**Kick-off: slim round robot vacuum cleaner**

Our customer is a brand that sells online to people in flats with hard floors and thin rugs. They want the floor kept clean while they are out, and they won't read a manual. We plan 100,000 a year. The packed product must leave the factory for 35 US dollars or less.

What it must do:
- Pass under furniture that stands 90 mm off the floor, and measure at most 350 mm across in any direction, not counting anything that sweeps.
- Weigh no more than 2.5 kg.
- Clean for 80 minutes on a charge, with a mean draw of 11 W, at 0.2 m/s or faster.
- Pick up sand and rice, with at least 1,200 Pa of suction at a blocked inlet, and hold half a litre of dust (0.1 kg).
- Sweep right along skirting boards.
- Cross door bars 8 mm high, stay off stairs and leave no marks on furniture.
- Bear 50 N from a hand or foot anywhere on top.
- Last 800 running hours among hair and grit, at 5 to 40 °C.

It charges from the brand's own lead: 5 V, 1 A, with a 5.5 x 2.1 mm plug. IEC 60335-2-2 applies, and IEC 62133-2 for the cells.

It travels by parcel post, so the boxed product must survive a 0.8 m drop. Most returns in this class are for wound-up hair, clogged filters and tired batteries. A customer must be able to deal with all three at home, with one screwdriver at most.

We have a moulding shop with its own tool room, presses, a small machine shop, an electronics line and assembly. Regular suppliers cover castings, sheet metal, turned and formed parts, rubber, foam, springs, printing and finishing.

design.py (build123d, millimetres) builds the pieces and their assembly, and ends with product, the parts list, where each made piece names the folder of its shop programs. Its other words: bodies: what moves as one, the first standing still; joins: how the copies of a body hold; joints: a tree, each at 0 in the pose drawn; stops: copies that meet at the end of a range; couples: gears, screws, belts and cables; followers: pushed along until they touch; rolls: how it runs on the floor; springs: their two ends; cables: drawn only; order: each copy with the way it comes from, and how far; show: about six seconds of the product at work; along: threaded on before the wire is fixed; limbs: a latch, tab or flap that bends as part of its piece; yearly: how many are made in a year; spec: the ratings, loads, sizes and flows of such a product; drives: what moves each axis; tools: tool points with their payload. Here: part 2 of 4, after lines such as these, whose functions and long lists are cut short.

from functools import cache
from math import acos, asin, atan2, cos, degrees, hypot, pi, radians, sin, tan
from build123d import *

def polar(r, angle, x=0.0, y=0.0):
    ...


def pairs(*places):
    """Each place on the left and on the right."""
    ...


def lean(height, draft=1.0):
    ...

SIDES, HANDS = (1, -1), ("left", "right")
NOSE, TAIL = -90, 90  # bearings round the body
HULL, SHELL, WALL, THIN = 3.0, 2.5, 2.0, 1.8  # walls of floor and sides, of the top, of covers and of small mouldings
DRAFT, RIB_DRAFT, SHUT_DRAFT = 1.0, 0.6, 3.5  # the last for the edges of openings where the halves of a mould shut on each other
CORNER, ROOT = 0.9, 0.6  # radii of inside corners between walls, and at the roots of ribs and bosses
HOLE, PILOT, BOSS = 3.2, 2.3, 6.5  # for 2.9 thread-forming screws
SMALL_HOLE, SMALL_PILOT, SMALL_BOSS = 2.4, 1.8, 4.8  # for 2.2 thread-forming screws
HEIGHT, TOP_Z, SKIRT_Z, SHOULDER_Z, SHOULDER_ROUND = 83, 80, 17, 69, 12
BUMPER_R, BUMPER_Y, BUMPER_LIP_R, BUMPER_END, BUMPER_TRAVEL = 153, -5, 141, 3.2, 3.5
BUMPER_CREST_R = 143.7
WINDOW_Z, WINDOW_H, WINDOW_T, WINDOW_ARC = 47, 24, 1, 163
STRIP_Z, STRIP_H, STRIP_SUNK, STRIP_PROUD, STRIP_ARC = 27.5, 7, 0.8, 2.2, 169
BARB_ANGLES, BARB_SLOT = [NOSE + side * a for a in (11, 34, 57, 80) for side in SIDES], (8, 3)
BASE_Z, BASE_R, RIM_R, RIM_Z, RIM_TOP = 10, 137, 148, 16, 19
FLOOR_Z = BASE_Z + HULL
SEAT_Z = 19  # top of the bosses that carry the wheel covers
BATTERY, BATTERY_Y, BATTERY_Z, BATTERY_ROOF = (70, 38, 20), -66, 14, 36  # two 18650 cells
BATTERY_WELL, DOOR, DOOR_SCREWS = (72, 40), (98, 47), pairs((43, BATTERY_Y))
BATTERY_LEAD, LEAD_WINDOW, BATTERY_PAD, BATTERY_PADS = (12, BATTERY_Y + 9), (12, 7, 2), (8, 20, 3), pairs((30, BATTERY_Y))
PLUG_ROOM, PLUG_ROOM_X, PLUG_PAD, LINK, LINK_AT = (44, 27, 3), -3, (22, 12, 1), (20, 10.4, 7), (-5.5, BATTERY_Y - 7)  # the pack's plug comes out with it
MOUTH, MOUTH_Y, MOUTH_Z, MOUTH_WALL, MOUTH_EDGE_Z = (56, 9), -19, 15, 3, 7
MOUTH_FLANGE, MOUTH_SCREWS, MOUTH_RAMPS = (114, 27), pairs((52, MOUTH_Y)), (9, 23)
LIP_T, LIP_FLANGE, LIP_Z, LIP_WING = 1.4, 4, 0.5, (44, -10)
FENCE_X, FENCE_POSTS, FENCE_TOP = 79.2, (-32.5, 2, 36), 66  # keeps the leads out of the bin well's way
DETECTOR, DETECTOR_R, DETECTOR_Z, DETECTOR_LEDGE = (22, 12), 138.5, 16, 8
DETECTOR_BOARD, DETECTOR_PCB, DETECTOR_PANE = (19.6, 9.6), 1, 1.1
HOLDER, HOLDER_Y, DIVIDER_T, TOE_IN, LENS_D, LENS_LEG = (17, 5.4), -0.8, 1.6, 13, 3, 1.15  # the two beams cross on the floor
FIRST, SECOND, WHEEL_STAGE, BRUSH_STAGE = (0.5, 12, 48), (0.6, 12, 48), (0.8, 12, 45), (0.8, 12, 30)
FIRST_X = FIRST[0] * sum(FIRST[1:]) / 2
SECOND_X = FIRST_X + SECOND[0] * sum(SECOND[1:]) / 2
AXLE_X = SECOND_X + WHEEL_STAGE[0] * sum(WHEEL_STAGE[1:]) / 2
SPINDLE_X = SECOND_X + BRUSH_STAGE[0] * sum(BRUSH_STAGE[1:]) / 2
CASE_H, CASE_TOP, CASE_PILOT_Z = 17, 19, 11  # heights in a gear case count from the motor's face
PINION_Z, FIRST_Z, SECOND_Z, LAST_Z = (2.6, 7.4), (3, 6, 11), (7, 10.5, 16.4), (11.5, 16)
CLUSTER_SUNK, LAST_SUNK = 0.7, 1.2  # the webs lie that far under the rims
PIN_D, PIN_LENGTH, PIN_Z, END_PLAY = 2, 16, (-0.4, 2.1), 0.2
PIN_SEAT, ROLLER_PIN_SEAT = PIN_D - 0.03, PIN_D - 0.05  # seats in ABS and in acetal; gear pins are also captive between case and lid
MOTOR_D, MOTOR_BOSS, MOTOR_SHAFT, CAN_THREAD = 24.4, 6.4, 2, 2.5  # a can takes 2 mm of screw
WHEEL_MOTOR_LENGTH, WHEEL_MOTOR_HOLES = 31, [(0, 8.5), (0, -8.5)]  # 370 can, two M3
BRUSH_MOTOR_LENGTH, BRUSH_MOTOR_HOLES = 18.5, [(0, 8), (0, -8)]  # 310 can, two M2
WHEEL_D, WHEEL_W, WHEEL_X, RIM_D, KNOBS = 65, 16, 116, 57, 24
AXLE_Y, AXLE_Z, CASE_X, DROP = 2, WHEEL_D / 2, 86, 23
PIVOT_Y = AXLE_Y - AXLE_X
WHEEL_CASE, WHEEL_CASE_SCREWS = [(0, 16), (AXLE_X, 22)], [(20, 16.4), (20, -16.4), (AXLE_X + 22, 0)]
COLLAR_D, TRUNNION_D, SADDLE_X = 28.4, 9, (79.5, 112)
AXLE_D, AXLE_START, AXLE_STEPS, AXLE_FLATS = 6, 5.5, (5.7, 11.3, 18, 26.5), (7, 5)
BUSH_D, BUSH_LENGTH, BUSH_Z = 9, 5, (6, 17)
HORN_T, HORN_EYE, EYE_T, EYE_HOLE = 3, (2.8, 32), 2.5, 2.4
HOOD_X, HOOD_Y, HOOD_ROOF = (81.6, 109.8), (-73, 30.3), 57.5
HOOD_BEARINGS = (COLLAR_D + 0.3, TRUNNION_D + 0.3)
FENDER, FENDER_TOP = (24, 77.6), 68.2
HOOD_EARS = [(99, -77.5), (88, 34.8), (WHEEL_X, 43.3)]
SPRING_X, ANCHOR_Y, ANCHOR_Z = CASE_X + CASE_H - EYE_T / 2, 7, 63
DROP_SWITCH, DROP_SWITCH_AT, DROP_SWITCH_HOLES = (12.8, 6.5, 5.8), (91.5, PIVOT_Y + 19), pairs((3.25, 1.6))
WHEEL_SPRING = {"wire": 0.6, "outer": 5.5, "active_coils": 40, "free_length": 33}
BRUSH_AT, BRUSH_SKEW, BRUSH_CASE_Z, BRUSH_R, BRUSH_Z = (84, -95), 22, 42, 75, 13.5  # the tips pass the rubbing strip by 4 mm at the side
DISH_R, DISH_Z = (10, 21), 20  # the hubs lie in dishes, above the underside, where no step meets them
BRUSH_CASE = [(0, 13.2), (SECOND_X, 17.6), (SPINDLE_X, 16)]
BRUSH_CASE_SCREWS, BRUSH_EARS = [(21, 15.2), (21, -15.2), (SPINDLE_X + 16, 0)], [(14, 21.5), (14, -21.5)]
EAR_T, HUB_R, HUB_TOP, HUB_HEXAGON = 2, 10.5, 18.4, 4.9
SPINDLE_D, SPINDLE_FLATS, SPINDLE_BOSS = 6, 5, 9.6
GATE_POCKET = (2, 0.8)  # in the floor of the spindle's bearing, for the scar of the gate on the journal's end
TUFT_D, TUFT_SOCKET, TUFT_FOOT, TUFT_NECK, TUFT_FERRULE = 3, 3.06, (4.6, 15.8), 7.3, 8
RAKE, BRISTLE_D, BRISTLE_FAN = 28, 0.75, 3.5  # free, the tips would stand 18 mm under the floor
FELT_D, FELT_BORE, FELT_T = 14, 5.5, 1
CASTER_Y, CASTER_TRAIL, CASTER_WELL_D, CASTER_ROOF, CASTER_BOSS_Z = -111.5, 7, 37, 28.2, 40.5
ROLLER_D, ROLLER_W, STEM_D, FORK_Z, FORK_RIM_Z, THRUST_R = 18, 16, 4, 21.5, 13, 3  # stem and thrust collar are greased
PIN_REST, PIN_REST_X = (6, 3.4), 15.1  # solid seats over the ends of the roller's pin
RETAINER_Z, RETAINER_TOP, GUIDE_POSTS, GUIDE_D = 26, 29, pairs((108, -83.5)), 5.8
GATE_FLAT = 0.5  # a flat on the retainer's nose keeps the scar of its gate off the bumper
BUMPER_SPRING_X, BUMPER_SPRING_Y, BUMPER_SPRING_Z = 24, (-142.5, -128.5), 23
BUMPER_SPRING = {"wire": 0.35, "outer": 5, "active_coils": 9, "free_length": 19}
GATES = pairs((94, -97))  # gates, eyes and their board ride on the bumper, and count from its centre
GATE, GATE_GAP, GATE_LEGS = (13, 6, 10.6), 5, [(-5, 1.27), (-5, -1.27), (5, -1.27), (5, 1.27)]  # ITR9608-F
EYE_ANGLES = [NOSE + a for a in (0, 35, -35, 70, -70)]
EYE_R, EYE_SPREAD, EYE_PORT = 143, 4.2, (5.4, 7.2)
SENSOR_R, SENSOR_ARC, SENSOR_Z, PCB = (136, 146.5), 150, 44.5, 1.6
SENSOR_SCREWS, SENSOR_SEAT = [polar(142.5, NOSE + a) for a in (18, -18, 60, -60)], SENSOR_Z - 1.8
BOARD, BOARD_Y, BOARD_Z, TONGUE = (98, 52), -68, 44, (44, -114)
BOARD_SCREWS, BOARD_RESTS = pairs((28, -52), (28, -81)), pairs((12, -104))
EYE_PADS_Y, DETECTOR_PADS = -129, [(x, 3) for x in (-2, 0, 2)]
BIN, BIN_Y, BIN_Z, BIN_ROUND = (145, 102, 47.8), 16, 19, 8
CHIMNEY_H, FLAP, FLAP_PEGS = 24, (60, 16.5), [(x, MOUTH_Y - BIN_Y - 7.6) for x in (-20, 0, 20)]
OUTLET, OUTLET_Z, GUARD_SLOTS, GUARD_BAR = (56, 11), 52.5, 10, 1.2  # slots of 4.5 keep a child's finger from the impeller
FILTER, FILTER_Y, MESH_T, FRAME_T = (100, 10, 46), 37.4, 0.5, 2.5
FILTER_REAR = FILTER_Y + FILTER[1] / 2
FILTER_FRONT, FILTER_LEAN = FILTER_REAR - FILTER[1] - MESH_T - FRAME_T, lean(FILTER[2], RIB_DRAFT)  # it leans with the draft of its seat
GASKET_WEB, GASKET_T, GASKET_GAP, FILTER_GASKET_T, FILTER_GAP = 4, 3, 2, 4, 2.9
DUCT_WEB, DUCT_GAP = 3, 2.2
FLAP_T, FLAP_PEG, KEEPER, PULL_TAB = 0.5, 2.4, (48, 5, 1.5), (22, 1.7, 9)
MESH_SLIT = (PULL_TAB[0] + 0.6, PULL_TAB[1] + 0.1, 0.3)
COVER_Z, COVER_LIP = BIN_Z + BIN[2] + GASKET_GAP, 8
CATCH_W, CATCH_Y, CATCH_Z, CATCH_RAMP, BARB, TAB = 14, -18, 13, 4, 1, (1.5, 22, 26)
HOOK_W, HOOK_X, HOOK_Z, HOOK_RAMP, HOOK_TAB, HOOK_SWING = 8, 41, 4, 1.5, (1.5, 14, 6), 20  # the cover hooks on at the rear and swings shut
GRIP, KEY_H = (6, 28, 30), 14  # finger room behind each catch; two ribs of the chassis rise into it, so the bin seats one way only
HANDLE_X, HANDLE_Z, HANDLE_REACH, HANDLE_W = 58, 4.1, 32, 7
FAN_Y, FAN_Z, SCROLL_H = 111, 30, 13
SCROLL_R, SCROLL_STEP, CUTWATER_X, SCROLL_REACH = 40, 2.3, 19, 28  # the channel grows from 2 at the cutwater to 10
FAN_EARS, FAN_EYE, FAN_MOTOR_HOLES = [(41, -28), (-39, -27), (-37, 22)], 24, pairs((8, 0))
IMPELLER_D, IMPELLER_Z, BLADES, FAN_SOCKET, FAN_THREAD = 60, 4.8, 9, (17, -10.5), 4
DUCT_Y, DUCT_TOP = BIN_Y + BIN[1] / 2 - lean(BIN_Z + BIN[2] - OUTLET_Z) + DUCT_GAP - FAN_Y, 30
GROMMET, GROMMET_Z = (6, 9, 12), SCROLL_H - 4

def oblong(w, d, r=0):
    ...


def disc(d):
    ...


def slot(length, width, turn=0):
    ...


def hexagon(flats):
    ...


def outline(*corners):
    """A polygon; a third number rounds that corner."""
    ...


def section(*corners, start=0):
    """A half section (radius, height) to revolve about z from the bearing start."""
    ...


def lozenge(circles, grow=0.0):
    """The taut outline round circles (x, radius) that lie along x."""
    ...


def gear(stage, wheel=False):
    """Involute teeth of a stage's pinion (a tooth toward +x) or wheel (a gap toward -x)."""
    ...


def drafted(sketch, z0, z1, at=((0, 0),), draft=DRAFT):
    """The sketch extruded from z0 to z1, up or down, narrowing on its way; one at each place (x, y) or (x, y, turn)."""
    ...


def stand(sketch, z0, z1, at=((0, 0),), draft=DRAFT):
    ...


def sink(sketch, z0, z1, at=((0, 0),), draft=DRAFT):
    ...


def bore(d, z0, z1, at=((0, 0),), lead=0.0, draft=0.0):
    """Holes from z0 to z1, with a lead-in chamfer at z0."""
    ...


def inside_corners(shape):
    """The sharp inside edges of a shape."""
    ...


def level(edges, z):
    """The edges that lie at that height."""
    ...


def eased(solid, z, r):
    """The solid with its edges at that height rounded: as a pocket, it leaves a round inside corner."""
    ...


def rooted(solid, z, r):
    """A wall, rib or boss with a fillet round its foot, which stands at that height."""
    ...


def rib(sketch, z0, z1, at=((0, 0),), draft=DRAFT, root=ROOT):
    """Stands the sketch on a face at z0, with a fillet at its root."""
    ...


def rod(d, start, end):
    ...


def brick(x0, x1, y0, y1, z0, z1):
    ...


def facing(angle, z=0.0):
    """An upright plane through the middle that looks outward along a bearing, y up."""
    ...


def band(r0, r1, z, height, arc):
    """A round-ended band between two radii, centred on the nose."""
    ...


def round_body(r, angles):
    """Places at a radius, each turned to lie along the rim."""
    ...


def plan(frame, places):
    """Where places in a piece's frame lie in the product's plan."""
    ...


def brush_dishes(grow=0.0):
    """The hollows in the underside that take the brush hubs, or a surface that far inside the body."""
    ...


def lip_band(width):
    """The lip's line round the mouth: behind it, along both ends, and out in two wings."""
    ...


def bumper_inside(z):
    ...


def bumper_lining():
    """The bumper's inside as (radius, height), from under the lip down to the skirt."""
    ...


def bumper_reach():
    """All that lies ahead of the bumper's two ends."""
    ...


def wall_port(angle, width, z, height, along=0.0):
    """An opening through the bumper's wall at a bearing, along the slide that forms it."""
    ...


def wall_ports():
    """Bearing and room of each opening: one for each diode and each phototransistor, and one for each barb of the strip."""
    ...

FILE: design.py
def make_bumper():
    crest, lip, under = BUMPER_CREST_R, BUMPER_LIP_R, HEIGHT - SHELL
    with BuildPart() as p:
        revolve(section((BUMPER_R, SKIRT_Z), (BUMPER_R, SHOULDER_Z + 1, SHOULDER_ROUND), (crest, HEIGHT, 1.5), (lip - 10, HEIGHT), (lip - 10, under), *bumper_lining(), start=NOSE - 100), Axis.Z, 200)
        bore(2 * lip, HEIGHT, under, [(0, -BUMPER_Y)], 0.6, DRAFT)  # the lip follows the trim ring, and rides over it in a bump
        add(bumper_reach(), mode=Mode.INTERSECT)
        for a in (-82, -52, -18, 18, 52, 82):  # ribs, on which the retainer stops
            rib = section((BUMPER_R - 5, RETAINER_Z + 6), (BUMPER_R - 2, RETAINER_Z + 6), (BUMPER_R - 2, SHOULDER_Z), (BUMPER_R - 5.9, SHOULDER_Z + 7), start=NOSE + a)
            blade = drafted(oblong(2, 20), SHOULDER_Z + 8, RETAINER_Z, round_body(BUMPER_R, [NOSE + a]), RIB_DRAFT)[0]
            add(Solid.extrude((Pos(*polar(-2, a)) * rib).face(), (*polar(4, a), 0)) & blade)
        add(band(BUMPER_R - WINDOW_T, BUMPER_R + 1, WINDOW_Z, WINDOW_H + 0.4, WINDOW_ARC), mode=Mode.SUBTRACT)
        add(band(BUMPER_R - STRIP_SUNK, BUMPER_R + 1, STRIP_Z, STRIP_H + 0.2, STRIP_ARC), mode=Mode.SUBTRACT)
        add([port for _, port in wall_ports()], mode=Mode.SUBTRACT)
        # A wall parts the two halves of each eye, from the board to the window; four bosses take board and retainer
        within = Solid.revolve(section((0, SKIRT_Z), (BUMPER_R - 2.6, SKIRT_Z), (BUMPER_R - 2.6, SHOULDER_Z + 2), (crest - 1, under + 1), (0, under + 1), start=TAIL).face(), 360, Axis.Z)
        walls = drafted(oblong(2, 12), HEIGHT, SENSOR_Z + PCB + 0.2, round_body(EYE_R + 4, EYE_ANGLES), RIB_DRAFT)
        add([solid & within for solid in walls + drafted(disc(SMALL_BOSS + 0.6), HEIGHT, SENSOR_Z + PCB, SENSOR_SCREWS, RIB_DRAFT)])
        bore(SMALL_PILOT + 0.05, SENSOR_Z + PCB, SENSOR_Z + PCB + 15, SENSOR_SCREWS, 0.3, RIB_DRAFT)
    return p.part


def make_bumper_window():
    with BuildPart() as p:
        add(band(BUMPER_R - WINDOW_T, BUMPER_R, WINDOW_Z, WINDOW_H, WINDOW_ARC))
    return p.part


def make_rubbing_strip():
    crown = BUMPER_R + STRIP_PROUD
    with BuildPart() as p:
        add(band(BUMPER_R - STRIP_SUNK, crown + 1, STRIP_Z, STRIP_H, STRIP_ARC))
        revolve(section((BUMPER_R - 2, STRIP_Z - 4), (crown - 1.5, STRIP_Z - 4), (crown, STRIP_Z - 2, 2), (crown, STRIP_Z + 2, 2), (crown - 1.5, STRIP_Z + 4), (BUMPER_R - 2, STRIP_Z + 4), start=TAIL), Axis.Z, mode=Mode.INTERSECT)
        inside, neck = bumper_inside(STRIP_Z) - 0.05, BARB_SLOT[1] / 2 - 0.05
        arrow = [(BUMPER_R - 0.5, neck), (inside, neck), (inside, neck + 0.65), (inside - 1.7, neck - 0.5)]
        ring = Solid.revolve(section(*((r, STRIP_Z + z) for r, z in arrow), *((r, STRIP_Z - z) for r, z in reversed(arrow)), start=TAIL).face(), 360, Axis.Z)
        add([ring & wall_port(a, BARB_SLOT[0] - 0.3, STRIP_Z, STRIP_H) for a in BARB_ANGLES])  # barbs
    return p.part


def make_bumper_retainer():
    z0, z1, r = RETAINER_Z, RETAINER_TOP, bumper_inside(RETAINER_Z) - 0.12
    post_x, post_y, seat_y = GUIDE_POSTS[0][0], GUIDE_POSTS[0][1] - BUMPER_Y, BUMPER_SPRING_Y[0] - BUMPER_Y
    foot = BUMPER_SPRING_Z - BUMPER_SPRING["outer"] / 2
    with BuildPart() as p:
        revolve(section((r - 6, z0), (r, z0), (r - lean(6, RIB_DRAFT), z0 + 6), (r - THIN, z0 + 6), (r - WALL, z1), (r - 6, z1), start=NOSE - 85), Axis.Z, 170)
        for middle, arc in ((0, 36), (54, 12), (-54, 12)):  # wider between the front posts, and from each arm to its post
            revolve(section((r - 11, z0), (r - 5, z0), (r - 5, z1), (r - 11, z1), start=NOSE + middle - arc / 2), Axis.Z, arc)
        arm = outline((post_x - 5.8, -106.5), (post_x + 6.4, -93.5), (post_x + 6.4, post_y + 5, 4), (post_x - 5.8, post_y + 5))
        stand(arm, z0, z1, draft=0)
        stand(arm.mirror(Plane.YZ), z0, z1, draft=0)
        sink(slot(GUIDE_D + BUMPER_TRAVEL, GUIDE_D + 0.5, 90), z0, z1, pairs((post_x, post_y - BUMPER_TRAVEL / 2)), 0)
        sink(oblong(BARB_SLOT[0] + 5, 4.8), z0 + 6, z0, round_body(r, BARB_ANGLES))
        sink(oblong(40, 10), z0 + 6, z0, [(0, GATE_FLAT + lean(6, RIB_DRAFT) - r - 5)], RIB_DRAFT)
        stand(disc(8), z0, SENSOR_Z, SENSOR_SCREWS)  # hollow posts under the sensor board
        sink(disc(5.2), z0, SENSOR_SEAT, SENSOR_SCREWS)
        bore(SMALL_HOLE, SENSOR_SEAT, SENSOR_Z, SENSOR_SCREWS)
        stand(oblong(12, 22), z0, z1, pairs((BUMPER_SPRING_X, seat_y + 3.5)), 0)  # roofs over the springs, which slide between chassis and top shell
        blade = outline((seat_y, z0), (seat_y, foot + 0.1), (seat_y - 1.2, foot - 1.1), (seat_y - 5, foot - 1.1), (seat_y - 5.2, z0))
        for x, y in pairs((BUMPER_SPRING_X, seat_y)):  # blades, whose ramps push the springs off their stops
            add(Solid.extrude((Plane.YZ.offset(x - 1) * blade).face(), (2, 0, 0)) & drafted(oblong(1.5, 14), z0, foot - 2, [(x, y)], RIB_DRAFT)[0])
    return p.part


def make_bumper_spring():
    return spring(BUMPER_SPRING, BUMPER_SPRING_Y[1] - BUMPER_SPRING_Y[0])


def spring(coil, length):
    # A coil spring is drawn as its envelope; coils and hooks come from the coiler
    with BuildPart() as p:
        stand(disc(coil["outer"]), 0, length, draft=0)
        bore(coil["outer"] - 2 * coil["wire"], 0, length)
    return p.part


# ---------------------------------------------------------------- gear trains, shared by wheels and brushes

def make_pinion():
    with BuildPart() as p:
        stand(gear(FIRST), *PINION_Z, draft=0)
        bore(MOTOR_SHAFT - 0.04, *PINION_Z, lead=0.3)
    return p.part


def cluster(stage, next_stage, heights):
    """A stage's wheel with the next stage's pinion on it, cored to an even web."""
    z0, z1, z2 = heights
    rim, hub = stage[0] * (stage[2] - 9), next_stage[0] * (next_stage[1] + 3.5)
    with BuildPart() as p:
        stand(gear(stage, wheel=True), z0, z1, draft=0)
        bore(rim, z0, z0 + CLUSTER_SUNK)
        bore(rim, z1, z1 - CLUSTER_SUNK)
        stand(disc(5), z0 + CLUSTER_SUNK, z0, draft=0)
        stand(disc(hub), z1 - CLUSTER_SUNK, z1, draft=0)
        stand(gear(next_stage), z1, z2, draft=0)
        bore(PIN_D + 0.16, z0, z2, lead=0.3)
    return p.part


def make_first_gear():
    return cluster(FIRST, SECOND, FIRST_Z)


def make_second_gear():
    return cluster(SECOND, WHEEL_STAGE, SECOND_Z)


def last_wheel(stage):
    """The toothed rim and web of an output gear."""
    rim = stage[0] * (stage[2] - 8.5)
    stand(gear(stage, wheel=True), *LAST_Z, draft=0)
    bore(rim, LAST_Z[0], LAST_Z[0] + LAST_SUNK)
    bore(rim, LAST_Z[1], LAST_Z[1] - LAST_SUNK)


def make_axle_gear():
    z0, z1 = AXLE_START + AXLE_STEPS[0] + 0.1, AXLE_START + AXLE_STEPS[1] - 0.1
    with BuildPart() as p:
        last_wheel(WHEEL_STAGE)
        stand(disc(12), z0, z1, draft=RIB_DRAFT)
        sink(hexagon(AXLE_FLATS[0] - 0.04), z0, z1, draft=0)
    return p.part


def make_brush_gear():
    """Output gear and spindle in one. Its hexagon turns the brush, so that the screw carries no torque."""
    end = BRUSH_CASE_Z - BRUSH_Z
    with BuildPart() as p:
        last_wheel(BRUSH_STAGE)
        stand(disc(3), LAST_Z[0] + LAST_SUNK, FIRST_Z[0] + END_PLAY, draft=RIB_DRAFT)
        stand(disc(SPINDLE_D + 1.4), LAST_Z[1] - LAST_SUNK, CASE_H - END_PLAY)
        stand(disc(SPINDLE_D), CASE_H - END_PLAY, end - HUB_HEXAGON, draft=RIB_DRAFT)
        stand(hexagon(SPINDLE_FLATS - 0.05), end - HUB_HEXAGON, end, draft=RIB_DRAFT)
        bore(SMALL_PILOT + 0.05, end, LAST_Z[1] - 2, lead=0.3, draft=RIB_DRAFT)
    return p.part


def gear_room(circles, screws):
    """The inside of a gear case, round its screw bosses."""
    return eased(drafted(lozenge(circles, -THIN), CASE_H, WALL)[0], WALL, CORNER).cut(*drafted(disc(SMALL_BOSS + 0.3), WALL, CASE_H, screws))


def gear_cup(circles, screws, motor_holes, motor_screw):
    """The cup of a gear case: the motor stands on its floor, and the gear pins in it."""
    stand(lozenge(circles), CASE_H, 0)
    stand(disc(SMALL_BOSS + 0.4), CASE_H, 0, screws)
    add(gear_room(circles, screws), mode=Mode.SUBTRACT)
    stand(disc(4.8), 0, PIN_Z[0] - 1, [(FIRST_X, 0)])
    for x, top, foot in zip((FIRST_X, SECOND_X), (FIRST_Z[0], SECOND_Z[0]), PIN_Z):
        stand(disc(5), WALL, top - END_PLAY, [(x, 0)])
        bore(PIN_SEAT, top - END_PLAY, foot, [(x, 0)], 0.3)
    bore(SMALL_PILOT + 0.05, CASE_H, CASE_PILOT_Z, screws, 0.3, RIB_DRAFT)
    sink(disc(2.7), 0, CASE_PILOT_Z - 2.5, screws, RIB_DRAFT)
    bore(MOTOR_BOSS + 0.2, 0, WALL, lead=0.3)
    bore(motor_screw + 0.2, 0, WALL, motor_holes)


def gear_lid(circles, screws):
    """The lid of a gear case, with a dust lip and the far seats of the gear pins."""
    stand(lozenge(circles, -THIN - 0.15), CASE_H, CASE_H - 1.2, draft=0)
    sink(lozenge(circles, -THIN - 1.15), CASE_H, CASE_H - 1.2, draft=0)
    bore(SMALL_BOSS + 0.6, CASE_H, CASE_H - 1.2, screws)
    stand(lozenge(circles), CASE_H, CASE_TOP, draft=0)
    stand(disc(SMALL_BOSS + 0.4), CASE_H, CASE_TOP, screws, 0)
    for x, top, foot in zip((FIRST_X, SECOND_X), (FIRST_Z[2], SECOND_Z[2]), PIN_Z):
        stand(disc(4.8), CASE_H, top + END_PLAY, [(x, 0)])
        bore(PIN_D + 0.15, top + END_PLAY, foot + PIN_LENGTH + 0.05, [(x, 0)], 0.3, RIB_DRAFT)
    bore(SMALL_HOLE, CASE_TOP, CASE_H, screws)


# ---------------------------------------------------------------- wheel modules

def bush_seat(mouth, floor):
    """A tapered lead-in, then a straight press seat on a shoulder."""
    bore(BUSH_D - 0.08, mouth, floor, [(AXLE_X, 0)])
    bore(BUSH_D + 0.15, mouth, mouth + (floor - mouth) * 0.45, [(AXLE_X, 0)], 0.3, 2.9)


def gear_case(up):
    """The swinging arm of a wheel; up is the way along y in which its horn stands."""
    axle, (eye_x, eye_y) = [(AXLE_X, 0)], HORN_EYE
    with BuildPart() as p:
        stand(disc(COLLAR_D + 2.6), 0, -1.5)  # thrust ring
        stand(disc(COLLAR_D), -1.5, -8.5, draft=RIB_DRAFT)  # inner journal of the arm
        add(eased(drafted(disc(MOTOR_D + 0.5), -8.5, 0, draft=RIB_DRAFT)[0], 0, CORNER), mode=Mode.SUBTRACT)
        gear_cup(WHEEL_CASE, WHEEL_CASE_SCREWS, WHEEL_MOTOR_HOLES, 3)
        rib(disc(BUSH_D + 3.8), WALL, BUSH_Z[0] + BUSH_LENGTH, axle, root=CORNER)
        bush_seat(BUSH_Z[0] + BUSH_LENGTH, BUSH_Z[0])
        sink(disc(AXLE_D + 1.4), BUSH_Z[0], WALL, axle)
        stand(oblong(HORN_T, eye_y - 12.5), CASE_H, 0, [(0, up * (eye_y + 17.5) / 2)], RIB_DRAFT)  # horn
        fillet([edge for edge in inside_corners(p.part) if abs(edge.center().X) < HORN_T and edge.length > CASE_H - 1 and edge.geom_type == GeomType.LINE], CORNER)
        stand(disc(5.8), CASE_H, CASE_H - EYE_T, [(eye_x - 0.3, up * eye_y)], 0)
        bore(EYE_HOLE, CASE_H, CASE_H - EYE_T, [(eye_x, up * eye_y)])
    return p.part


def make_left_gear_case():
    return gear_case(1)


def make_right_gear_case():
    return gear_case(-1)


def make_gear_case_lid():
    axle, bush_end = [(AXLE_X, 0)], BUSH_Z[1] + BUSH_LENGTH
    with BuildPart() as p:
        gear_lid(WHEEL_CASE, WHEEL_CASE_SCREWS)
        stand(disc(TRUNNION_D + 3), CASE_TOP, CASE_TOP + 2)  # thrust ring
        stand(disc(TRUNNION_D), CASE_TOP + 2, CASE_TOP + 9.5, draft=RIB_DRAFT)  # outer journal of the arm
        sink(disc(TRUNNION_D - 3.4), CASE_H, CASE_TOP + 7.7)
        stand(disc(BUSH_D + 3.8), CASE_TOP, bush_end + 1.2, axle)
        bush_seat(CASE_H, bush_end)
        bore(AXLE_D + 0.6, bush_end, bush_end + 1.2, axle)
    return p.part


def make_axle():
    collar, collar_end, shoulder, end = AXLE_STEPS
    r = AXLE_D / 2 - 0.03
    with BuildPart() as p:
        revolve(section((0, 0), (r - 0.4, 0), (r, 0.4), (r, shoulder), (0, shoulder)), Axis.Z)
        stand(hexagon(AXLE_FLATS[0]), collar, collar_end, draft=0)
        stand(hexagon(AXLE_FLATS[1]), shoulder, end, draft=0)
        bore(3, end, end - 7.5)  # M3
        bore(2.5, end - 7.5, end - 9.5)
    return p.part


def make_bush():
    with BuildPart() as p:
        end = [(AXLE_D / 2, 0), (BUSH_D / 2 - 0.5, 0), (BUSH_D / 2 - 0.2, 0.3), (BUSH_D / 2, 0.3)]  # a chamfer with a land for the punch
        revolve(section(*end, *((r, BUSH_LENGTH - z) for r, z in reversed(end))), Axis.Z)
    return p.part


WHEEL_AT = Pos(AXLE_X, 0, WHEEL_X - CASE_X)
AXLE_END = AXLE_START + AXLE_STEPS[3] - (WHEEL_X - CASE_X)  # from the wheel's middle


def rim_line():
    """The wheel's rim, with the bead that keeps the tyre on."""
    r, half = RIM_D / 2, WHEEL_W / 2
    return [(r - 0.15, -half), (r, -2), (r + 0.9, -1), (r + 0.9, 1), (r, 2), (r - 0.15, half)]


def make_wheel():
    r, half = RIM_D / 2 - WALL, WHEEL_W / 2
    spokes = [(*polar(r / 2 + 2.5, 60 * k), 60 * k) for k in range(6)]
    with BuildPart() as p:
        revolve(section((0, -1), (r - 0.2, -1, CORNER), (r, -half), *rim_line(), (r, half), (r - 0.2, 1, CORNER), (0, 1), start=30), Axis.Z)
        for web, hub, spoke in ((-1, -6.3, -5.8), (1, AXLE_END + WALL, AXLE_END + WALL - 0.3)):
            rib(disc(10), web, hub, [(0, 0, 30)], root=CORNER)
            rib(oblong(r - 3.5, 1.5), web, spoke, spokes)
        sink(hexagon(AXLE_FLATS[1] + 0.22), -6.3, AXLE_END, draft=RIB_DRAFT)
        bore(HOLE, AXLE_END, AXLE_END + WALL)
    return p.part

def make_tyre():
    r, half, step = WHEEL_D / 2, WHEEL_W / 2, 360 / KNOBS
    with BuildPart() as p:
        revolve(section(*rim_line(), (r - 1, half), (r, half - 1), (r, 1 - half), (r - 1, -half)), Axis.Z)
        for side in SIDES:  # two staggered rows of knobs
            sink(oblong(3, 3.4), side * half, 0, [(*polar(r, a), a) for a in (step * (k + side / 4) for k in range(KNOBS))])
    return p.part


def hood_skin(inset=0.0):
    """The left wheel cover's outside, or the room within: a box over the gear case and a fender over the wheel."""
    def hump(x, y, w, d, top, front, rear):
        with BuildPart() as part:
            stand(oblong(w - 2 * inset, d - 2 * inset), FLOOR_Z, top - inset, [(x, y)])
            for end, r in ((0, front), (-1, rear)):
                fillet(part.edges().filter_by(Axis.X).group_by(Axis.Z)[-1].sort_by(Axis.Y)[end], r - inset)
            sides = [edge for face in part.faces() if abs(face.normal_at().X) > 0.9 for edge in face.edges()]
            fillet(ShapeList(sides) - level(sides, FLOOR_Z), WALL + CORNER - inset)
        return part.part

    box = hump(sum(HOOD_X) / 2, sum(HOOD_Y) / 2, HOOD_X[1] - HOOD_X[0], HOOD_Y[1] - HOOD_Y[0], HOOD_ROOF, 15, 22)
    both = box.fuse(hump(WHEEL_X, 0, *FENDER, FENDER_TOP, 35, 35)).solid()
    return both if inset else both.fillet(CORNER, inside_corners(both))


def bearing_notch(x, d):
    """A notch through a side wall of the left wheel cover; its round top is the upper half of a bearing of the arm."""
    drop = AXLE_Z - FLOOR_Z
    foot = d / 2 / cos(radians(SHUT_DRAFT)) + lean(drop, SHUT_DRAFT)
    with BuildSketch() as s:
        with BuildLine():
            top = CenterArc((0, 0), d / 2, SHUT_DRAFT, 180 - 2 * SHUT_DRAFT)
            Polyline(top @ 1, (-foot, -drop), (foot, -drop), top @ 0)
        make_face()
    return Solid.extrude((Plane.YZ.offset(x - 3) * Pos(PIVOT_Y, AXLE_Z) * s.sketch).face(), (6, 0, 0))


def bearing_wedges():
    """The steel in the bearing notches: it stands just proud of the wall at each notch's top, and leans outward below."""
    wedges = []
    for x, d in zip(HOOD_X, HOOD_BEARINGS):
        height = AXLE_Z + d / 2 - FLOOR_Z
        width = HOOD_X[1] - HOOD_X[0] + 2 * (0.5 + lean(height, SHUT_DRAFT) - lean(height))
        wedges.append(bearing_notch(x, d) & drafted(oblong(width, 60), FLOOR_Z, HOOD_ROOF, [(sum(HOOD_X) / 2, PIVOT_Y)], SHUT_DRAFT)[0])
    return wedges


def make_left_wheel_cover():
    front, screws = PIVOT_Y - HORN_T / 2 - 0.3, plan(Pos(*DROP_SWITCH_AT), DROP_SWITCH_HOLES)
    rear = PIVOT_Y + (HOOD_ROOF - AXLE_Z) * tan(radians(DROP)) + HORN_T / 2 / cos(radians(DROP))
    with BuildPart() as p:
        add(hood_skin())
        stand(disc(10.6), FLOOR_Z, SEAT_Z + WALL, HOOD_EARS)
        add(hood_skin(WALL), mode=Mode.SUBTRACT)
        sink(disc(BOSS + 0.3), FLOOR_Z, SEAT_Z, HOOD_EARS)
        bore(HOLE, SEAT_Z, SEAT_Z + WALL, HOOD_EARS)
        add(brush_dishes(WALL + 0.3)[0], mode=Mode.SUBTRACT)
        add([bearing_notch(x, d) for x, d in zip(HOOD_X, HOOD_BEARINGS)], mode=Mode.SUBTRACT)
        add(brick(CASE_X - 0.8, CASE_X + CASE_H + 0.8, front, rear, HOOD_ROOF - WALL - 1, HOOD_ROOF), mode=Mode.SUBTRACT)  # its rear end stops the horn
        stand(oblong(CASE_TOP - 1, 6), HOOD_ROOF - WALL, AXLE_Z + WHEEL_CASE[1][1], [(CASE_X + CASE_TOP / 2 + 0.5, AXLE_Y)])  # the robot's weight rests here
        stand(disc(4.4), HOOD_ROOF - WALL, HOOD_ROOF - 4.5, screws)
        bore(1.65, HOOD_ROOF - 4.5, HOOD_ROOF, screws, draft=RIB_DRAFT)
        stand(oblong(1.6, 6), HOOD_ROOF - 0.5, FENCE_TOP - 1, [(CASE_X, y) for y in (-14, 2)])  # the leads lie between these and the chassis' fence
        stand(oblong(2.4, 9), HOOD_ROOF - WALL + 0.2, ANCHOR_Z + 3.5, [(SPRING_X, ANCHOR_Y + 2)])  # spring anchor
        sink(oblong(4, 1.6), ANCHOR_Z + 3.5, ANCHOR_Z - 1, [(SPRING_X, ANCHOR_Y + 0.8)], 3)
    return p.part


def make_right_wheel_cover():
    with BuildPart() as p:
        add(make_left_wheel_cover().mirror(Plane.YZ))
    return p.part


def wheel_spring_ends(side):
    """Where the hooks bear: in the horn's eye and in the anchor's notch."""
    return Vector(side * SPRING_X, PIVOT_Y + HORN_EYE[0] + EYE_HOLE / 2, AXLE_Z + HORN_EYE[1]), Vector(side * SPRING_X, ANCHOR_Y + 0.2, ANCHOR_Z)


WHEEL_SPRING_LENGTH = (wheel_spring_ends(1)[1] - wheel_spring_ends(1)[0]).length


def make_wheel_spring():
    return spring(WHEEL_SPRING, WHEEL_SPRING_LENGTH)


# ---------------------------------------------------------------- side brushes

def make_brush_case():
    spindle = [(SPINDLE_X, 0)]
    with BuildPart() as p:
        gear_cup(BRUSH_CASE, BRUSH_CASE_SCREWS, BRUSH_MOTOR_HOLES, 2)
        stand(disc(6.4), WALL, SECOND_Z[0] - 0.4, spindle)
        bore(3.05, SECOND_Z[0] - 0.4, FIRST_Z[0], spindle, 0.3)
        bore(GATE_POCKET[0], FIRST_Z[0], FIRST_Z[0] - GATE_POCKET[1], spindle)
        for x, y in BRUSH_EARS:
            way = 1 if y > 0 else -1
            stand(outline((-3.6, -way * 7.1), (3.6, -way * 6.3), (3.6, way * 3.6, 3.4), (-3.6, way * 3.6, 3.4)), CASE_H, CASE_H - EAR_T, [(x, y)], RIB_DRAFT)
        bore(SMALL_HOLE, CASE_H, CASE_H - EAR_T, BRUSH_EARS)
    return p.part


def make_brush_case_lid():
    spindle, end = [(SPINDLE_X, 0)], BRUSH_CASE_Z - DISH_Z
    with BuildPart() as p:
        gear_lid(BRUSH_CASE, BRUSH_CASE_SCREWS)
        stand(disc(SPINDLE_BOSS), CASE_TOP, end, spindle)
        sink(disc(SPINDLE_D + 0.2), CASE_H, end, spindle, RIB_DRAFT)
    return p.part


def make_felt_washer():
    with BuildPart() as p:
        stand(disc(FELT_D), 0, FELT_T, draft=0)
        bore(FELT_BORE, 0, FELT_T)
    return p.part


def tuft_line(along, side=1):
    """A place on the raked axis of a tuft, from the floor of its socket."""
    r, z = polar(along, -RAKE, *TUFT_FOOT)
    return Vector(side * r, 0, z)


def socket_line():
    """A tuft's socket in section: a bed under its tail, open above, and a roof over its neck, open below. It needs no slide."""
    half, tail, end = TUFT_SOCKET / 2 / cos(radians(RAKE)), TUFT_FOOT[0] - TUFT_SOCKET / 2 * sin(radians(RAKE)), HUB_R + 1
    bed, roof = ([(r, TUFT_FOOT[1] - lean(r - TUFT_FOOT[0], RAKE) + way * half) for r in span] for way, span in ((-1, (tail, TUFT_NECK - 0.1)), (1, (end, TUFT_NECK + 0.1))))
    return [(tail - 0.1, HUB_TOP), *bed, (TUFT_NECK - 0.2, BASE_Z), (end + 0.1, BASE_Z), *roof, (TUFT_NECK + 0.2, HUB_TOP)]


def make_brush_hub():
    """A dome with two raked sockets; z = 0 is the room's floor."""
    with BuildPart() as p:
        revolve(section((0, BASE_Z), (HUB_R, BASE_Z), (HUB_R - lean(HUB_TOP - 2.4 - BASE_Z, SHUT_DRAFT), HUB_TOP - 2.4, 1.5), (HUB_R - 2.5, HUB_TOP), (0, HUB_TOP)), Axis.Z)
        for side in SIDES:  # cored on each side of the sockets
            room = drafted(disc(2 * (HUB_R - THIN)), BASE_Z, HUB_TOP - 2.2)[0] & drafted(oblong(20, 10), BASE_Z, HUB_TOP - 2.2, [(0, side * 8.7)])[0]
            add(room, mode=Mode.SUBTRACT)
            extrude(section(*socket_line(), start=90 - side * 90), TUFT_SOCKET / 2, both=True, mode=Mode.SUBTRACT)
        sink(hexagon(SPINDLE_FLATS + 0.05), HUB_TOP, BRUSH_Z, draft=RIB_DRAFT)
        sink(disc(4.8), BASE_Z, BRUSH_Z - 1.5)
        bore(SMALL_HOLE, BRUSH_Z, BRUSH_Z - 1.5)
    return p.part


# ---------------------------------------------------------------- caster

def make_caster_fork():
    """Roller and pin snap into two slit cheeks, and pull out to be cleared of hair. Two solid rests on the rim carry the load."""
    cheek, axle_z, r = ROLLER_W / 2 + 1.6, ROLLER_D / 2, CASTER_WELL_D / 2 - 1.2
    slit = [(0.6, 8), (0.7, 0), (0.7, -1.3), (1.5, -3)]
    with BuildPart() as p:
        revolve(section((0, FORK_Z), (r - 1.7, FORK_Z, CORNER), (r - 1.5, FORK_RIM_Z), (r, FORK_RIM_Z), (r - 0.2, FORK_Z + WALL, CORNER + THIN), (4.2, FORK_Z + WALL), (4.1, CASTER_ROOF - 1.2), (THRUST_R, CASTER_ROOF), (0, CASTER_ROOF)), Axis.Z)
        stand(oblong(2.6, 6.4, 1), FORK_Z, axle_z - 3, pairs((cheek, CASTER_TRAIL)), RIB_DRAFT)
        extrude(Plane.YZ * Pos(CASTER_TRAIL, axle_z) * outline(*slit, *((-y, z) for y, z in reversed(slit))), cheek + 1.4, both=True, mode=Mode.SUBTRACT)
        within = drafted(disc(2 * r - THIN), FORK_Z, 0)[0]
        add([rest & within for rest in drafted(oblong(*PIN_REST), FORK_Z, axle_z + 0.3, pairs((PIN_REST_X, CASTER_TRAIL)), RIB_DRAFT)])
        add(rod(ROLLER_PIN_SEAT, (-r, CASTER_TRAIL, axle_z), (r, CASTER_TRAIL, axle_z)), mode=Mode.SUBTRACT)
        bore(STEM_D - 0.1, FORK_Z, CASTER_ROOF, lead=0.3)
    return p.part


def make_caster_roller():
    r, half = ROLLER_D / 2, ROLLER_W / 2
    with BuildPart() as p:
        with BuildSketch(Plane.XZ):
            with BuildLine():
                crown = ThreePointArc((r - 2, -half), (r, 0), (r - 2, half))
                Polyline(crown @ 1, (r - 3.4, half), (r - 3.6, 1), (3, 1), (2.8, half), (0, half), (0, -half), (2.8, -half), (3, -1), (r - 3.6, -1), (r - 3.4, -half), crown @ 0)
            make_face()
        revolve(axis=Axis.Z)
        bore(PIN_D + 0.2, -half, half, lead=0.3)
    return p.part


def stem_line():
    """The caster stem's half section before its groove is rolled."""
    r, top = STEM_D / 2 - 0.02, CASTER_BOSS_Z + 2.6
    return [(0, FORK_Z - 1.2), (3.2, FORK_Z - 1.2), (3.2, FORK_Z), (r, FORK_Z), (r, top - 0.4), (r - 0.4, top), (0, top)]


CLIP_Z = CASTER_BOSS_Z + 0.2


def make_caster_stem():
    with BuildPart() as p:
        revolve(section(*stem_line()), Axis.Z)
        revolve(section((1.6, CLIP_Z), (3, CLIP_Z), (3, CLIP_Z + 0.65), (1.6, CLIP_Z + 0.65)), Axis.Z, mode=Mode.SUBTRACT)  # for DIN 6799 3.2
    return p.part


# ---------------------------------------------------------------- underside

DOOR_SEAT, MOUTH_TOP = BATTERY_Z - 1.5, BIN_Z - GASKET_GAP
MOUTH_SEAT = MOUTH_TOP - 0.3  # screws bear on the two seats


def make_battery_door():
    w, d, cups = DOOR[0] - 0.6, DOOR[1] - 0.6, [(x, 0) for x, _ in DOOR_SCREWS]
    with BuildPart() as p:
        stand(oblong(w, d, 3.7), BASE_Z, BATTERY_Z)
        sink(oblong(w - 3.2, d - 3.2, 2.1), BATTERY_Z, BASE_Z + THIN)
        stand(oblong(1.4, d - 2), BASE_Z + THIN, BATTERY_Z, pairs((9, 0), (27, 0)), 0)  # ribs under the cells
        stand(disc(9.6), BASE_Z + THIN, BATTERY_Z, cups)
        bore(6.4, BASE_Z, DOOR_SEAT, cups)
        bore(SMALL_HOLE, DOOR_SEAT, BATTERY_Z, cups)
    return p.part


def foam_pad(w, d, thickness):
    with BuildPart() as p:
        stand(oblong(w, d, 2), 0, thickness, draft=0)
    return p.part


def make_battery_pad():
    return foam_pad(*BATTERY_PAD)


def make_plug_pad():
    return foam_pad(*PLUG_PAD)


def make_suction_mouth():
    (w, d), top, screws = MOUTH, MOUTH_TOP, [(x, 0) for x, _ in MOUTH_SCREWS]
    with BuildPart() as p:
        stand(oblong(*MOUTH_FLANGE, 4), MOUTH_Z, top, draft=0)  # flange, which also clamps the lip
        rib(oblong(w + 2 * MOUTH_WALL, d + 2 * MOUTH_WALL, 5), MOUTH_Z, MOUTH_EDGE_Z)
        sink(oblong(w + 2.6, d + 2.6, 3.3), MOUTH_EDGE_Z, top, draft=7.5)
        bore(SMALL_BOSS, top, MOUTH_SEAT, screws)
        bore(SMALL_HOLE, MOUTH_SEAT, MOUTH_Z, screws)
    return p.part


def make_mouth_lip():
    """A skirt that leaves the air only the way in from the front."""
    top = MOUTH_Z + 0.25
    with BuildPart() as p:
        stand(lip_band(LIP_FLANGE), FLOOR_Z, top, draft=0)
        sink(oblong(*(size + 2 * MOUTH_WALL + 0.8 for size in MOUTH), 5.3), FLOOR_Z, top, draft=0)
        stand(lip_band(LIP_T), FLOOR_Z, LIP_Z, draft=1.2)
    return p.part


def gasket(opening, web):
    w, d = (size + 1 for size in opening)
    with BuildPart() as p:
        stand(oblong(w + 2 * web, d + 2 * web, 2 + web), 0, GASKET_T, draft=0)
        sink(oblong(w, d, 2), 0, GASKET_T, draft=0)
    return p.part


def make_mouth_gasket():
    return gasket(MOUTH, GASKET_WEB)


def make_duct_gasket():
    return gasket(OUTLET, DUCT_WEB)


def make_detector_cover():
    w, d = DETECTOR
    with BuildPart() as p:
        stand(oblong(w, d, 1.5), DETECTOR_LEDGE + 1.6, 0, draft=RIB_DRAFT)
        sink(oblong(DETECTOR_BOARD[0] + 0.2, DETECTOR_BOARD[1] + 0.2, 0.6), DETECTOR_LEDGE + 1.6, DETECTOR_LEDGE, draft=0)
        sink(oblong(w - 4, d - 4, 0.6), DETECTOR_LEDGE, DETECTOR_PANE)
        sink(oblong(DIVIDER_T + 0.2, HOLDER[1]), DETECTOR_PANE, 0, [(0, HOLDER_Y)], 0)
    return p.part


def beam(z, side=1):
    """A place on the axis of one half of a floor detector, at a height over the cover's face."""
    return Vector(side * lean(DETECTOR_Z + z, TOE_IN), 0, z)


def make_detector_holder():
    """Two black barrels that lean toward each other, and a wall that parts the cover's pane between them. Square barrels need no slides."""
    with BuildPart() as p:
        stand(oblong(*HOLDER, 1), DETECTOR_LEDGE, DETECTOR_PANE, draft=RIB_DRAFT)
        stand(oblong(DIVIDER_T, HOLDER[1] - 0.2), DETECTOR_PANE, 0, draft=0)
        sink(oblong(4, 3, 0.5), DETECTOR_LEDGE, DETECTOR_PANE + 2)
        for side in SIDES:
            foot, way = beam(0, side), beam(DETECTOR_LEDGE + 1, side) - beam(0, side)
            extrude(Plane(foot, x_dir=(0, 1, 0), z_dir=way) * oblong(LENS_D + 0.1, LENS_D + 0.1), way.length, mode=Mode.SUBTRACT)
    return p.part


# ---------------------------------------------------------------- bin and filters, from the bin's bottom

BIN_H, CHIMNEY = BIN[2], [(0, MOUTH_Y - BIN_Y)]
FLAP_Y, FLAP_ROOT, FLAP_OPEN = MOUTH_Y - BIN_Y - 2.2, MOUTH_Y - BIN_Y - 4.6, 60
KEEPER_Z = CHIMNEY_H + 0.9 * FLAP_T
# The cover's two catches and two hooks as (frame with x outward from the bin's wall, width of the barb, depth under the cover, ramp, tab)
CATCHES = [(Location((x, y, 0), (0, 0, 0 if x > 0 else 180)), CATCH_W, CATCH_Z, CATCH_RAMP, TAB) for x, y in pairs((BIN[0] / 2, CATCH_Y))]
CATCHES += [(Location((x, y, 0), (0, 0, 90)), HOOK_W, HOOK_Z, HOOK_RAMP, HOOK_TAB) for x, y in pairs((HOOK_X, BIN[1] / 2))]


def bin_outline(inset=0.0):
    return oblong(BIN[0] - 2 * inset, BIN[1] - 2 * inset, BIN_ROUND - inset)


def bin_outlet():
    return Solid.extrude((facing(TAIL, OUTLET_Z - BIN_Z).offset(BIN[1] / 2 - 2.6) * oblong(*OUTLET, 2)).face(), (0, 20, 0))


def finger_rooms(grow=0.0):
    depth, width, top = GRIP
    rooms = drafted(oblong(2 * (depth + 0.8 + grow), width + 2 * grow, 3 + grow), 0, top + grow, pairs((BIN[0] / 2, CATCH_Y)))
    return [eased(room, top + grow, CORNER + grow) for room in rooms]


def bin_hull(inset=0.0):
    """The bin's outside, or a surface that far inside it."""
    return eased(drafted(bin_outline(inset), BIN_H, inset)[0], inset, THIN + CORNER - inset)


def make_bin():
    w, d = MOUTH
    front, ledge = FILTER_FRONT - FILTER_LEAN - 0.05, FILTER_REAR + FILTER_GAP + FILTER_LEAN
    with BuildPart() as p:
        add(bin_hull())
        add(bin_hull(THIN), mode=Mode.SUBTRACT)
        housing = drafted(oblong(FILTER[0] + 6.4, 40, 2), 0, BIN_H, [(0, front + 17.5)], RIB_DRAFT)
        add([solid & bin_hull(THIN / 2) for solid in housing + finger_rooms(THIN)])
        fillet(inside_corners(p.part), CORNER - 0.1)
        sink(oblong(FILTER[0] + 10, 6), BIN_H, BIN_H + GASKET_GAP - COVER_LIP - 0.5, [(0, front - 1.8)])  # here the cover's lip holds the filter
        seat = drafted(oblong(FILTER[0] + 1.2, ledge - front, 1), BIN_H, THIN, [(0, (front + ledge) / 2)], RIB_DRAFT)[0]
        add(eased(seat, THIN, 0.45), mode=Mode.SUBTRACT)
        sink(oblong(FILTER[0] - 6, 10), BIN_H, THIN + 3, [(0, front - 2)])
        plenum = drafted(oblong(FILTER[0] - 2 * GASKET_WEB + 1, 10, 1.6), BIN_H, THIN + 3, [(0, BIN[1] / 2 - THIN - 5)])[0]
        add(eased(plenum, THIN + 3, ROOT), mode=Mode.SUBTRACT)  # leaves the seat of the filter's gasket
        rib(oblong(w + 2 * THIN, d + 2 * THIN, 2 + THIN), THIN, CHIMNEY_H, CHIMNEY, root=CORNER)  # inlet chimney
        stand(oblong(4, 5.2), THIN, CHIMNEY_H, FLAP_PEGS, RIB_DRAFT)
        sink(oblong(w, d, 2), 0, CHIMNEY_H, CHIMNEY)
        stand(disc(FLAP_PEG), CHIMNEY_H, KEEPER_Z + KEEPER[2], FLAP_PEGS, 0)
        add(finger_rooms(), mode=Mode.SUBTRACT)
        for frame, width, depth, ramp, _ in CATCHES:  # barbs for the cover, on the outside so that no hole lets air in
            z = BIN_H + GASKET_GAP - depth
            extrude(frame * (Plane.XZ * outline((-1, z), (BARB, z), (BARB, z + 0.6), (-0.3, z + ramp), (-1, z + ramp))), width / 2, both=True)
        add(bin_outlet(), mode=Mode.SUBTRACT)
    return p.part


def make_inlet_flap():
    with BuildPart() as p:
        stand(oblong(*FLAP, 3), 0, FLAP_T, [(0, FLAP_Y)], 0)
        bore(FLAP_PEG, 0, FLAP_T, FLAP_PEGS)
    return p.part


def make_flap_keeper():
    with BuildPart() as p:
        stand(oblong(*KEEPER[:2], 1), 0, KEEPER[2], [(0, FLAP_PEGS[0][1])])
        bore(FLAP_PEG, 0, KEEPER[2], FLAP_PEGS, 0.3)
    return p.part


def dust_room(inset=0.0, rear=FILTER_FRONT + FILTER_LEAN + 0.15):
    """The room within the cover's gasket as far back as rear, and where its middle lies."""
    front = GASKET_WEB - BIN[1] / 2
    return (BIN[0] - 2 * (GASKET_WEB + inset), rear - front - 2 * inset, BIN_ROUND - GASKET_WEB - inset), (0, (front + rear) / 2)


def catch_windows():
    return [frame * brick(0, 40, -width / 2 - 0.15, width / 2 + 0.15, -depth - 0.05, 0.5 + ramp - depth) for frame, width, depth, ramp, _ in CATCHES]


def make_bin_cover():
    """z = 0 is its underside."""
    (outer, middle), (inner, _), tab_x = dust_room(0.2), dust_room(1.8), BIN[0] / 2 + 0.1 + TAB[0] / 2
    with BuildPart() as p:
        stand(oblong(*outer), 0, -COVER_LIP, [middle])  # lip, which stiffens the cover
        chamfer(p.edges().group_by(Axis.Z)[0], 0.6)
        sink(oblong(*inner), -COVER_LIP, 0, [middle], RIB_DRAFT)
        stand(oblong(2 * tab_x + TAB[0], BIN[1], BIN_ROUND + 1), 0, THIN, draft=0)
        fillet(inside_corners(p.part), CORNER)
        stand(oblong(1.4, 7), 0, 0.2 - GASKET_GAP, pairs((FILTER[0] / 4, FILTER_FRONT + 3)))  # keep both filters down
        for frame, *_, (thick, width, length) in CATCHES:  # the catches reach down over the finger rooms
            tab = rooted(drafted(oblong(thick, width), 0, -length, [(thick / 2 + 0.1, 0)], RIB_DRAFT)[0], 0, ROOT)
            add([frame * brick(-1, thick + 0.1, -width / 2, width / 2, 0, THIN), frame * (tab & brick(-1, thick + 0.1, -width / 2, width / 2, 0, -length))])
        rib(oblong(BIN[0] - 16, 1.6), THIN, THIN + 4.4, [(0, FILTER_REAR + y) for y in (-6.5, 0, 6.5)])  # ribs over the filter's seal
        add(catch_windows(), mode=Mode.SUBTRACT)
        bevel = outline((BIN[1] / 2, -HOOK_Z), (BIN[1] / 2, -HOOK_TAB[2]), (BIN[1] / 2 + 0.8, -HOOK_TAB[2]))  # lets the hooks swing
        extrude(Plane.YZ * bevel, BIN[0] / 2, both=True, mode=Mode.SUBTRACT)
        stand(oblong(3, 7), THIN, HANDLE_Z + 2.6, pairs((HANDLE_X + 1.7, 0)))  # ears of the handle
        stand(oblong(10, 3), THIN, HANDLE_Z - 2, [(0, side * (HANDLE_REACH - 2)) for side in SIDES], 0)  # rests of the handle
        add([rod(PIN_SEAT, (side * HANDLE_X, 0, HANDLE_Z), (side * (HANDLE_X + 4), 0, HANDLE_Z)) for side in SIDES], mode=Mode.SUBTRACT)
    return p.part


def make_cover_gasket():
    """Seals the bin's rim, and with its rear band the last 4 mm of the filter's top."""
    size, middle = dust_room(rear=FILTER_REAR - GASKET_WEB)
    with BuildPart() as p:
        stand(bin_outline(), 0, GASKET_T, draft=0)
        sink(oblong(*size), 0, GASKET_T, [middle], 0)
    return p.part


def filter_gasket_line():
    x, y = FILTER[0] / 2, FILTER[2] / 2
    half = [(x, -y, 1), (x, y, 1), (x - GASKET_WEB, y, 1), (x - GASKET_WEB, GASKET_WEB - y, 1)]
    return half + [(-x, y, r) for x, y, r in reversed(half)]


def make_filter_gasket():
    """A U that stays on the bin's ledge, so that the filter seals either way round."""
    with BuildPart() as p:
        stand(outline(*filter_gasket_line()), 0, FILTER_GASKET_T, draft=0)
    return p.part


def make_bin_handle():
    """A folding bail round its hinge line."""
    x, y = HANDLE_X - HANDLE_W, HANDLE_W - HANDLE_REACH
    with BuildPart() as p:
        extrude(outline((-HANDLE_X, 0), (-HANDLE_X, -HANDLE_REACH, 14), (HANDLE_X, -HANDLE_REACH, 14), (HANDLE_X, 0), (x, 0), (x, y, 7), (-x, y, 7), (-x, 0)), 2, both=True)
        add([rod(4, (side * x, 0, 0), (side * HANDLE_X, 0, 0)) for side in SIDES])
        add([rod(PIN_D + 0.2, (side * x, 0, 0), (side * HANDLE_X, 0, 0)) for side in SIDES], mode=Mode.SUBTRACT)
    return p.part


def make_prefilter_frame():
    """It wedges the filter against its gasket. Lifted by its tab, it leaves the filter loose."""
    w, h = (FILTER[0] - 14) / 4, (FILTER[2] - 10) / 2
    with BuildPart() as p:
        stand(oblong(FILTER[0], FILTER[2], 1), 0, FRAME_T)
        with BuildSketch():
            with GridLocations(w + 2, h + 2, 4, 2):
                RectangleRounded(w, h, 1.5)
        extrude(amount=FRAME_T, mode=Mode.SUBTRACT)
        stand(oblong(*PULL_TAB[:2]), FRAME_T, FRAME_T + PULL_TAB[2])
    return p.part


def make_prefilter_mesh():
    with BuildPart() as p:
        stand(oblong(FILTER[0] - 1, FILTER[2] - 1, 1), 0, MESH_T, draft=0)
        sink(oblong(*MESH_SLIT), 0, MESH_T, draft=0)
    return p.part


# ---------------------------------------------------------------- fan, from the scroll's underside

def scroll_outline(grow=0.0, reach=SCROLL_REACH, tip=0.0):
    """The volute, a spiral of four arcs about the corners of a square, and its outlet toward the grille."""
    half, outer = SCROLL_STEP / 2, SCROLL_R + grow
    centres = [(-half, half), (-half, -half), (half, -half), (half, half)]
    with BuildSketch() as s:
        with BuildLine():
            arcs = [CenterArc(at, outer - half - (3 - k) * SCROLL_STEP, 90 * k, 90) for k, at in enumerate(centres)]
            Line(arcs[-1] @ 1, arcs[0] @ 0)
        make_face()
        Polygon((CUTWATER_X - grow, half), (outer, half), (outer, reach), (CUTWATER_X - grow, reach), align=None)
        if tip:  # a round cutwater does not whistle
            fillet(s.vertices().sort_by_distance((CUTWATER_X, SCROLL_REACH - 2, 0))[0], tip)
    return s.sketch


def duct_outline(grow=0.0, *corner):
    return outline((-32 - grow, DUCT_Y + 1 - 0.8 * grow, *corner), (32 + grow, DUCT_Y + 1 - 0.8 * grow, *corner), (14 + grow, 16 + grow, 11 + grow), (-14 - grow, 16 + grow, 11 + grow))


def make_fan_scroll():
    with BuildPart() as p:
        stand(scroll_outline(THIN), SCROLL_H, 0)
        for x, y in FAN_EARS:
            stand(slot(25, 15), SCROLL_H, SCROLL_H - WALL, [(*polar(-5, degrees(atan2(y, x)), x, y), degrees(atan2(y, x)))], 0)
        add(eased(drafted(scroll_outline(0, SCROLL_REACH + 5, 0.6), SCROLL_H + 1, WALL)[0], WALL, CORNER), mode=Mode.SUBTRACT)
        bore(GROMMET[1], SCROLL_H, SCROLL_H - WALL, FAN_EARS)
        bore(8.2, 0, WALL, lead=0.3)
        bore(2.7, 0, WALL, FAN_MOTOR_HOLES)
    return p.part


def make_fan_cover():
    top = SCROLL_H + WALL
    with BuildPart() as p:
        stand(scroll_outline(-0.15), SCROLL_H, SCROLL_H - 1, draft=0)  # spigot in the scroll
        sink(scroll_outline(-1.15, SCROLL_REACH + 5), SCROLL_H, SCROLL_H - 1, draft=0)
        stand(scroll_outline(THIN), SCROLL_H, top, draft=0)
        stand(duct_outline(), SCROLL_H, top, draft=0)
        add(brick(-50, 50, -50, DUCT_Y + 2.4, 0, top), mode=Mode.SUBTRACT)
        stand(oblong(3, 3), top, top + 1.5, [(0, 17.6), *pairs((21.9, -1))], 0)  # locate the duct
        bore(FAN_EYE, top, SCROLL_H, lead=1)
    return p.part


def duct_slots():
    """The duct's window, between the bars of the finger guard."""
    step = (OUTLET[0] + GUARD_BAR) / GUARD_SLOTS
    face = facing(NOSE, OUTLET_Z - FAN_Z).offset(-DUCT_Y - 3.2)
    return [Solid.extrude((face * Pos((k - (GUARD_SLOTS - 1) / 2) * step, 0) * oblong(step - GUARD_BAR, OUTLET[1], 1)).face(), (0, -20, 0)) for k in range(GUARD_SLOTS)]


def make_fan_duct():
    base = SCROLL_H + WALL
    with BuildPart() as p:
        stand(duct_outline(), base, DUCT_TOP)
        stand(oblong(72, 2.5), SCROLL_H, DUCT_TOP + 2.7, [(0, DUCT_Y + 1.07)])  # flange for the gasket
        fillet(level(inside_corners(p.part), DUCT_TOP), CORNER)
        add(eased(drafted(duct_outline(-THIN, CORNER + 0.3), base, DUCT_TOP - THIN)[0], DUCT_TOP - THIN, CORNER), mode=Mode.SUBTRACT)
        add(duct_slots(), mode=Mode.SUBTRACT)
    return p.part


def make_impeller():
    """Backward-curved blades on a back plate; it turns anticlockwise seen from above."""
    r, plate, top = IMPELLER_D / 2, IMPELLER_Z + 1.4, SCROLL_H - 0.6
    with BuildSketch() as blade:
        with BuildLine():
            ThreePointArc(polar(FAN_EYE / 2, 0), polar(21, -30), polar(r - 1, -52))
            offset(amount=0.65, side=Side.BOTH)
        make_face()
    with BuildPart() as p:
        revolve(section((0, 3), (3.4, 3), (3.5, IMPELLER_Z, ROOT), (r + 1, IMPELLER_Z), (r + 1, plate), (4.5, plate, 2), (3, top - 2.4), (0, top - 2.4)), Axis.Z)
        stand(blade.sketch, plate, top, [(0, 0, 360 * k / BLADES) for k in range(BLADES)], RIB_DRAFT)
        fillet(inside_corners(p.part), ROOT)
        add(rod(IMPELLER_D, (0, 0, 0), (0, 0, top)), mode=Mode.INTERSECT)
        bore(2.97, 3, top, lead=0.3)
    return p.part


# ---------------------------------------------------------------- bare circuit boards

def main_board_line():
    x, tongue, rear, front = BOARD[0] / 2, TONGUE[0] / 2, BOARD_Y + BOARD[1] / 2, BOARD_Y - BOARD[1] / 2
    half = [(x, rear, 2), (x, front, 2), (tongue, front, 2), (tongue, TONGUE[1], 2)]
    return half + [(-x, y, r) for x, y, r in reversed(half)]


def make_main_board():
    with BuildPart() as p:
        stand(outline(*main_board_line()), 0, PCB, draft=0)
        sink(oblong(*LEAD_WINDOW), 0, PCB, [BATTERY_LEAD], 0)
        bore(SMALL_HOLE, 0, PCB, BOARD_SCREWS)
    return p.part

def make_sensor_board():
    """An arc behind the window, clamped between the bumper and its retainer."""
    with BuildPart() as p:
        revolve(section((SENSOR_R[0], 0), (SENSOR_R[1], 0), (SENSOR_R[1], PCB), (SENSOR_R[0], PCB), start=NOSE - SENSOR_ARC / 2), Axis.Z, SENSOR_ARC)
        stand(oblong(GATE[0] + 1, GATE[1] + 1, 1.5), 0, PCB, GATES, 0)
        stand(oblong(24, 12, 1.5), 0, PCB, [(0, EYE_PADS_Y - 3)], 0)  # tongue for the lead
        sink(slot(20, 9.4), 0, PCB, [(x - side * 5.3, y - BUMPER_Y) for side, (x, y) in zip(SIDES, GUIDE_POSTS)], 0)  # lets the guide screws pass
        bore(SMALL_HOLE, 0, PCB, SENSOR_SCREWS)
    return p.part


def make_detector_board():
    with BuildPart() as p:
        stand(oblong(*DETECTOR_BOARD, 1), 0, DETECTOR_PCB, draft=0)
    return p.part


# ---------------------------------------------------------------- bought parts

def screw(d, length, head, head_h, point):
    """A pan head screw with a cross recess; point is the length of its tapered tip."""
    with BuildPart() as p:
        revolve(section((0, -length), (max(d / 2 - point, d / 10), -length), (d / 2, point - length), (d / 2, 0), (head / 2, 0), (head / 2, head_h, head_h * 0.45), (0, head_h)), Axis.Z)
        sink(oblong(d * 0.95, d * 0.22), head_h, head_h * 0.4, [(0, 0, 0), (0, 0, 90)], 0)
    return p.part


def make_tapping_screw(d, length):
    return screw(d, length, 1.9 * d, 0.83 * d, 0.8 * d)


def make_machine_screw(d, length):
    return screw(d, length, min(2 * d, 5.6), 0.8 * d, 0.12 * d)


def make_washer_head_screw():
    with BuildPart() as p:
        add(make_tapping_screw(2.9, 8))
        stand(disc(8), 0, 0.8, draft=0)
    return p.part


def make_pin(d, length):
    # Knurls on pins and motor shafts are drawn plain
    with BuildPart() as p:
        stand(disc(d), 0, length, draft=0)
        chamfer(p.edges().filter_by(GeomType.CIRCLE), 0.2)
    return p.part


def make_clip():
    with BuildPart() as p:
        stand(disc(7), 0, 0.6, draft=0)
        bore(3.2, 0, 0.6)
        sink(oblong(4, 2.7), 0, 0.6, [(2, 0)], 0)
    return p.part
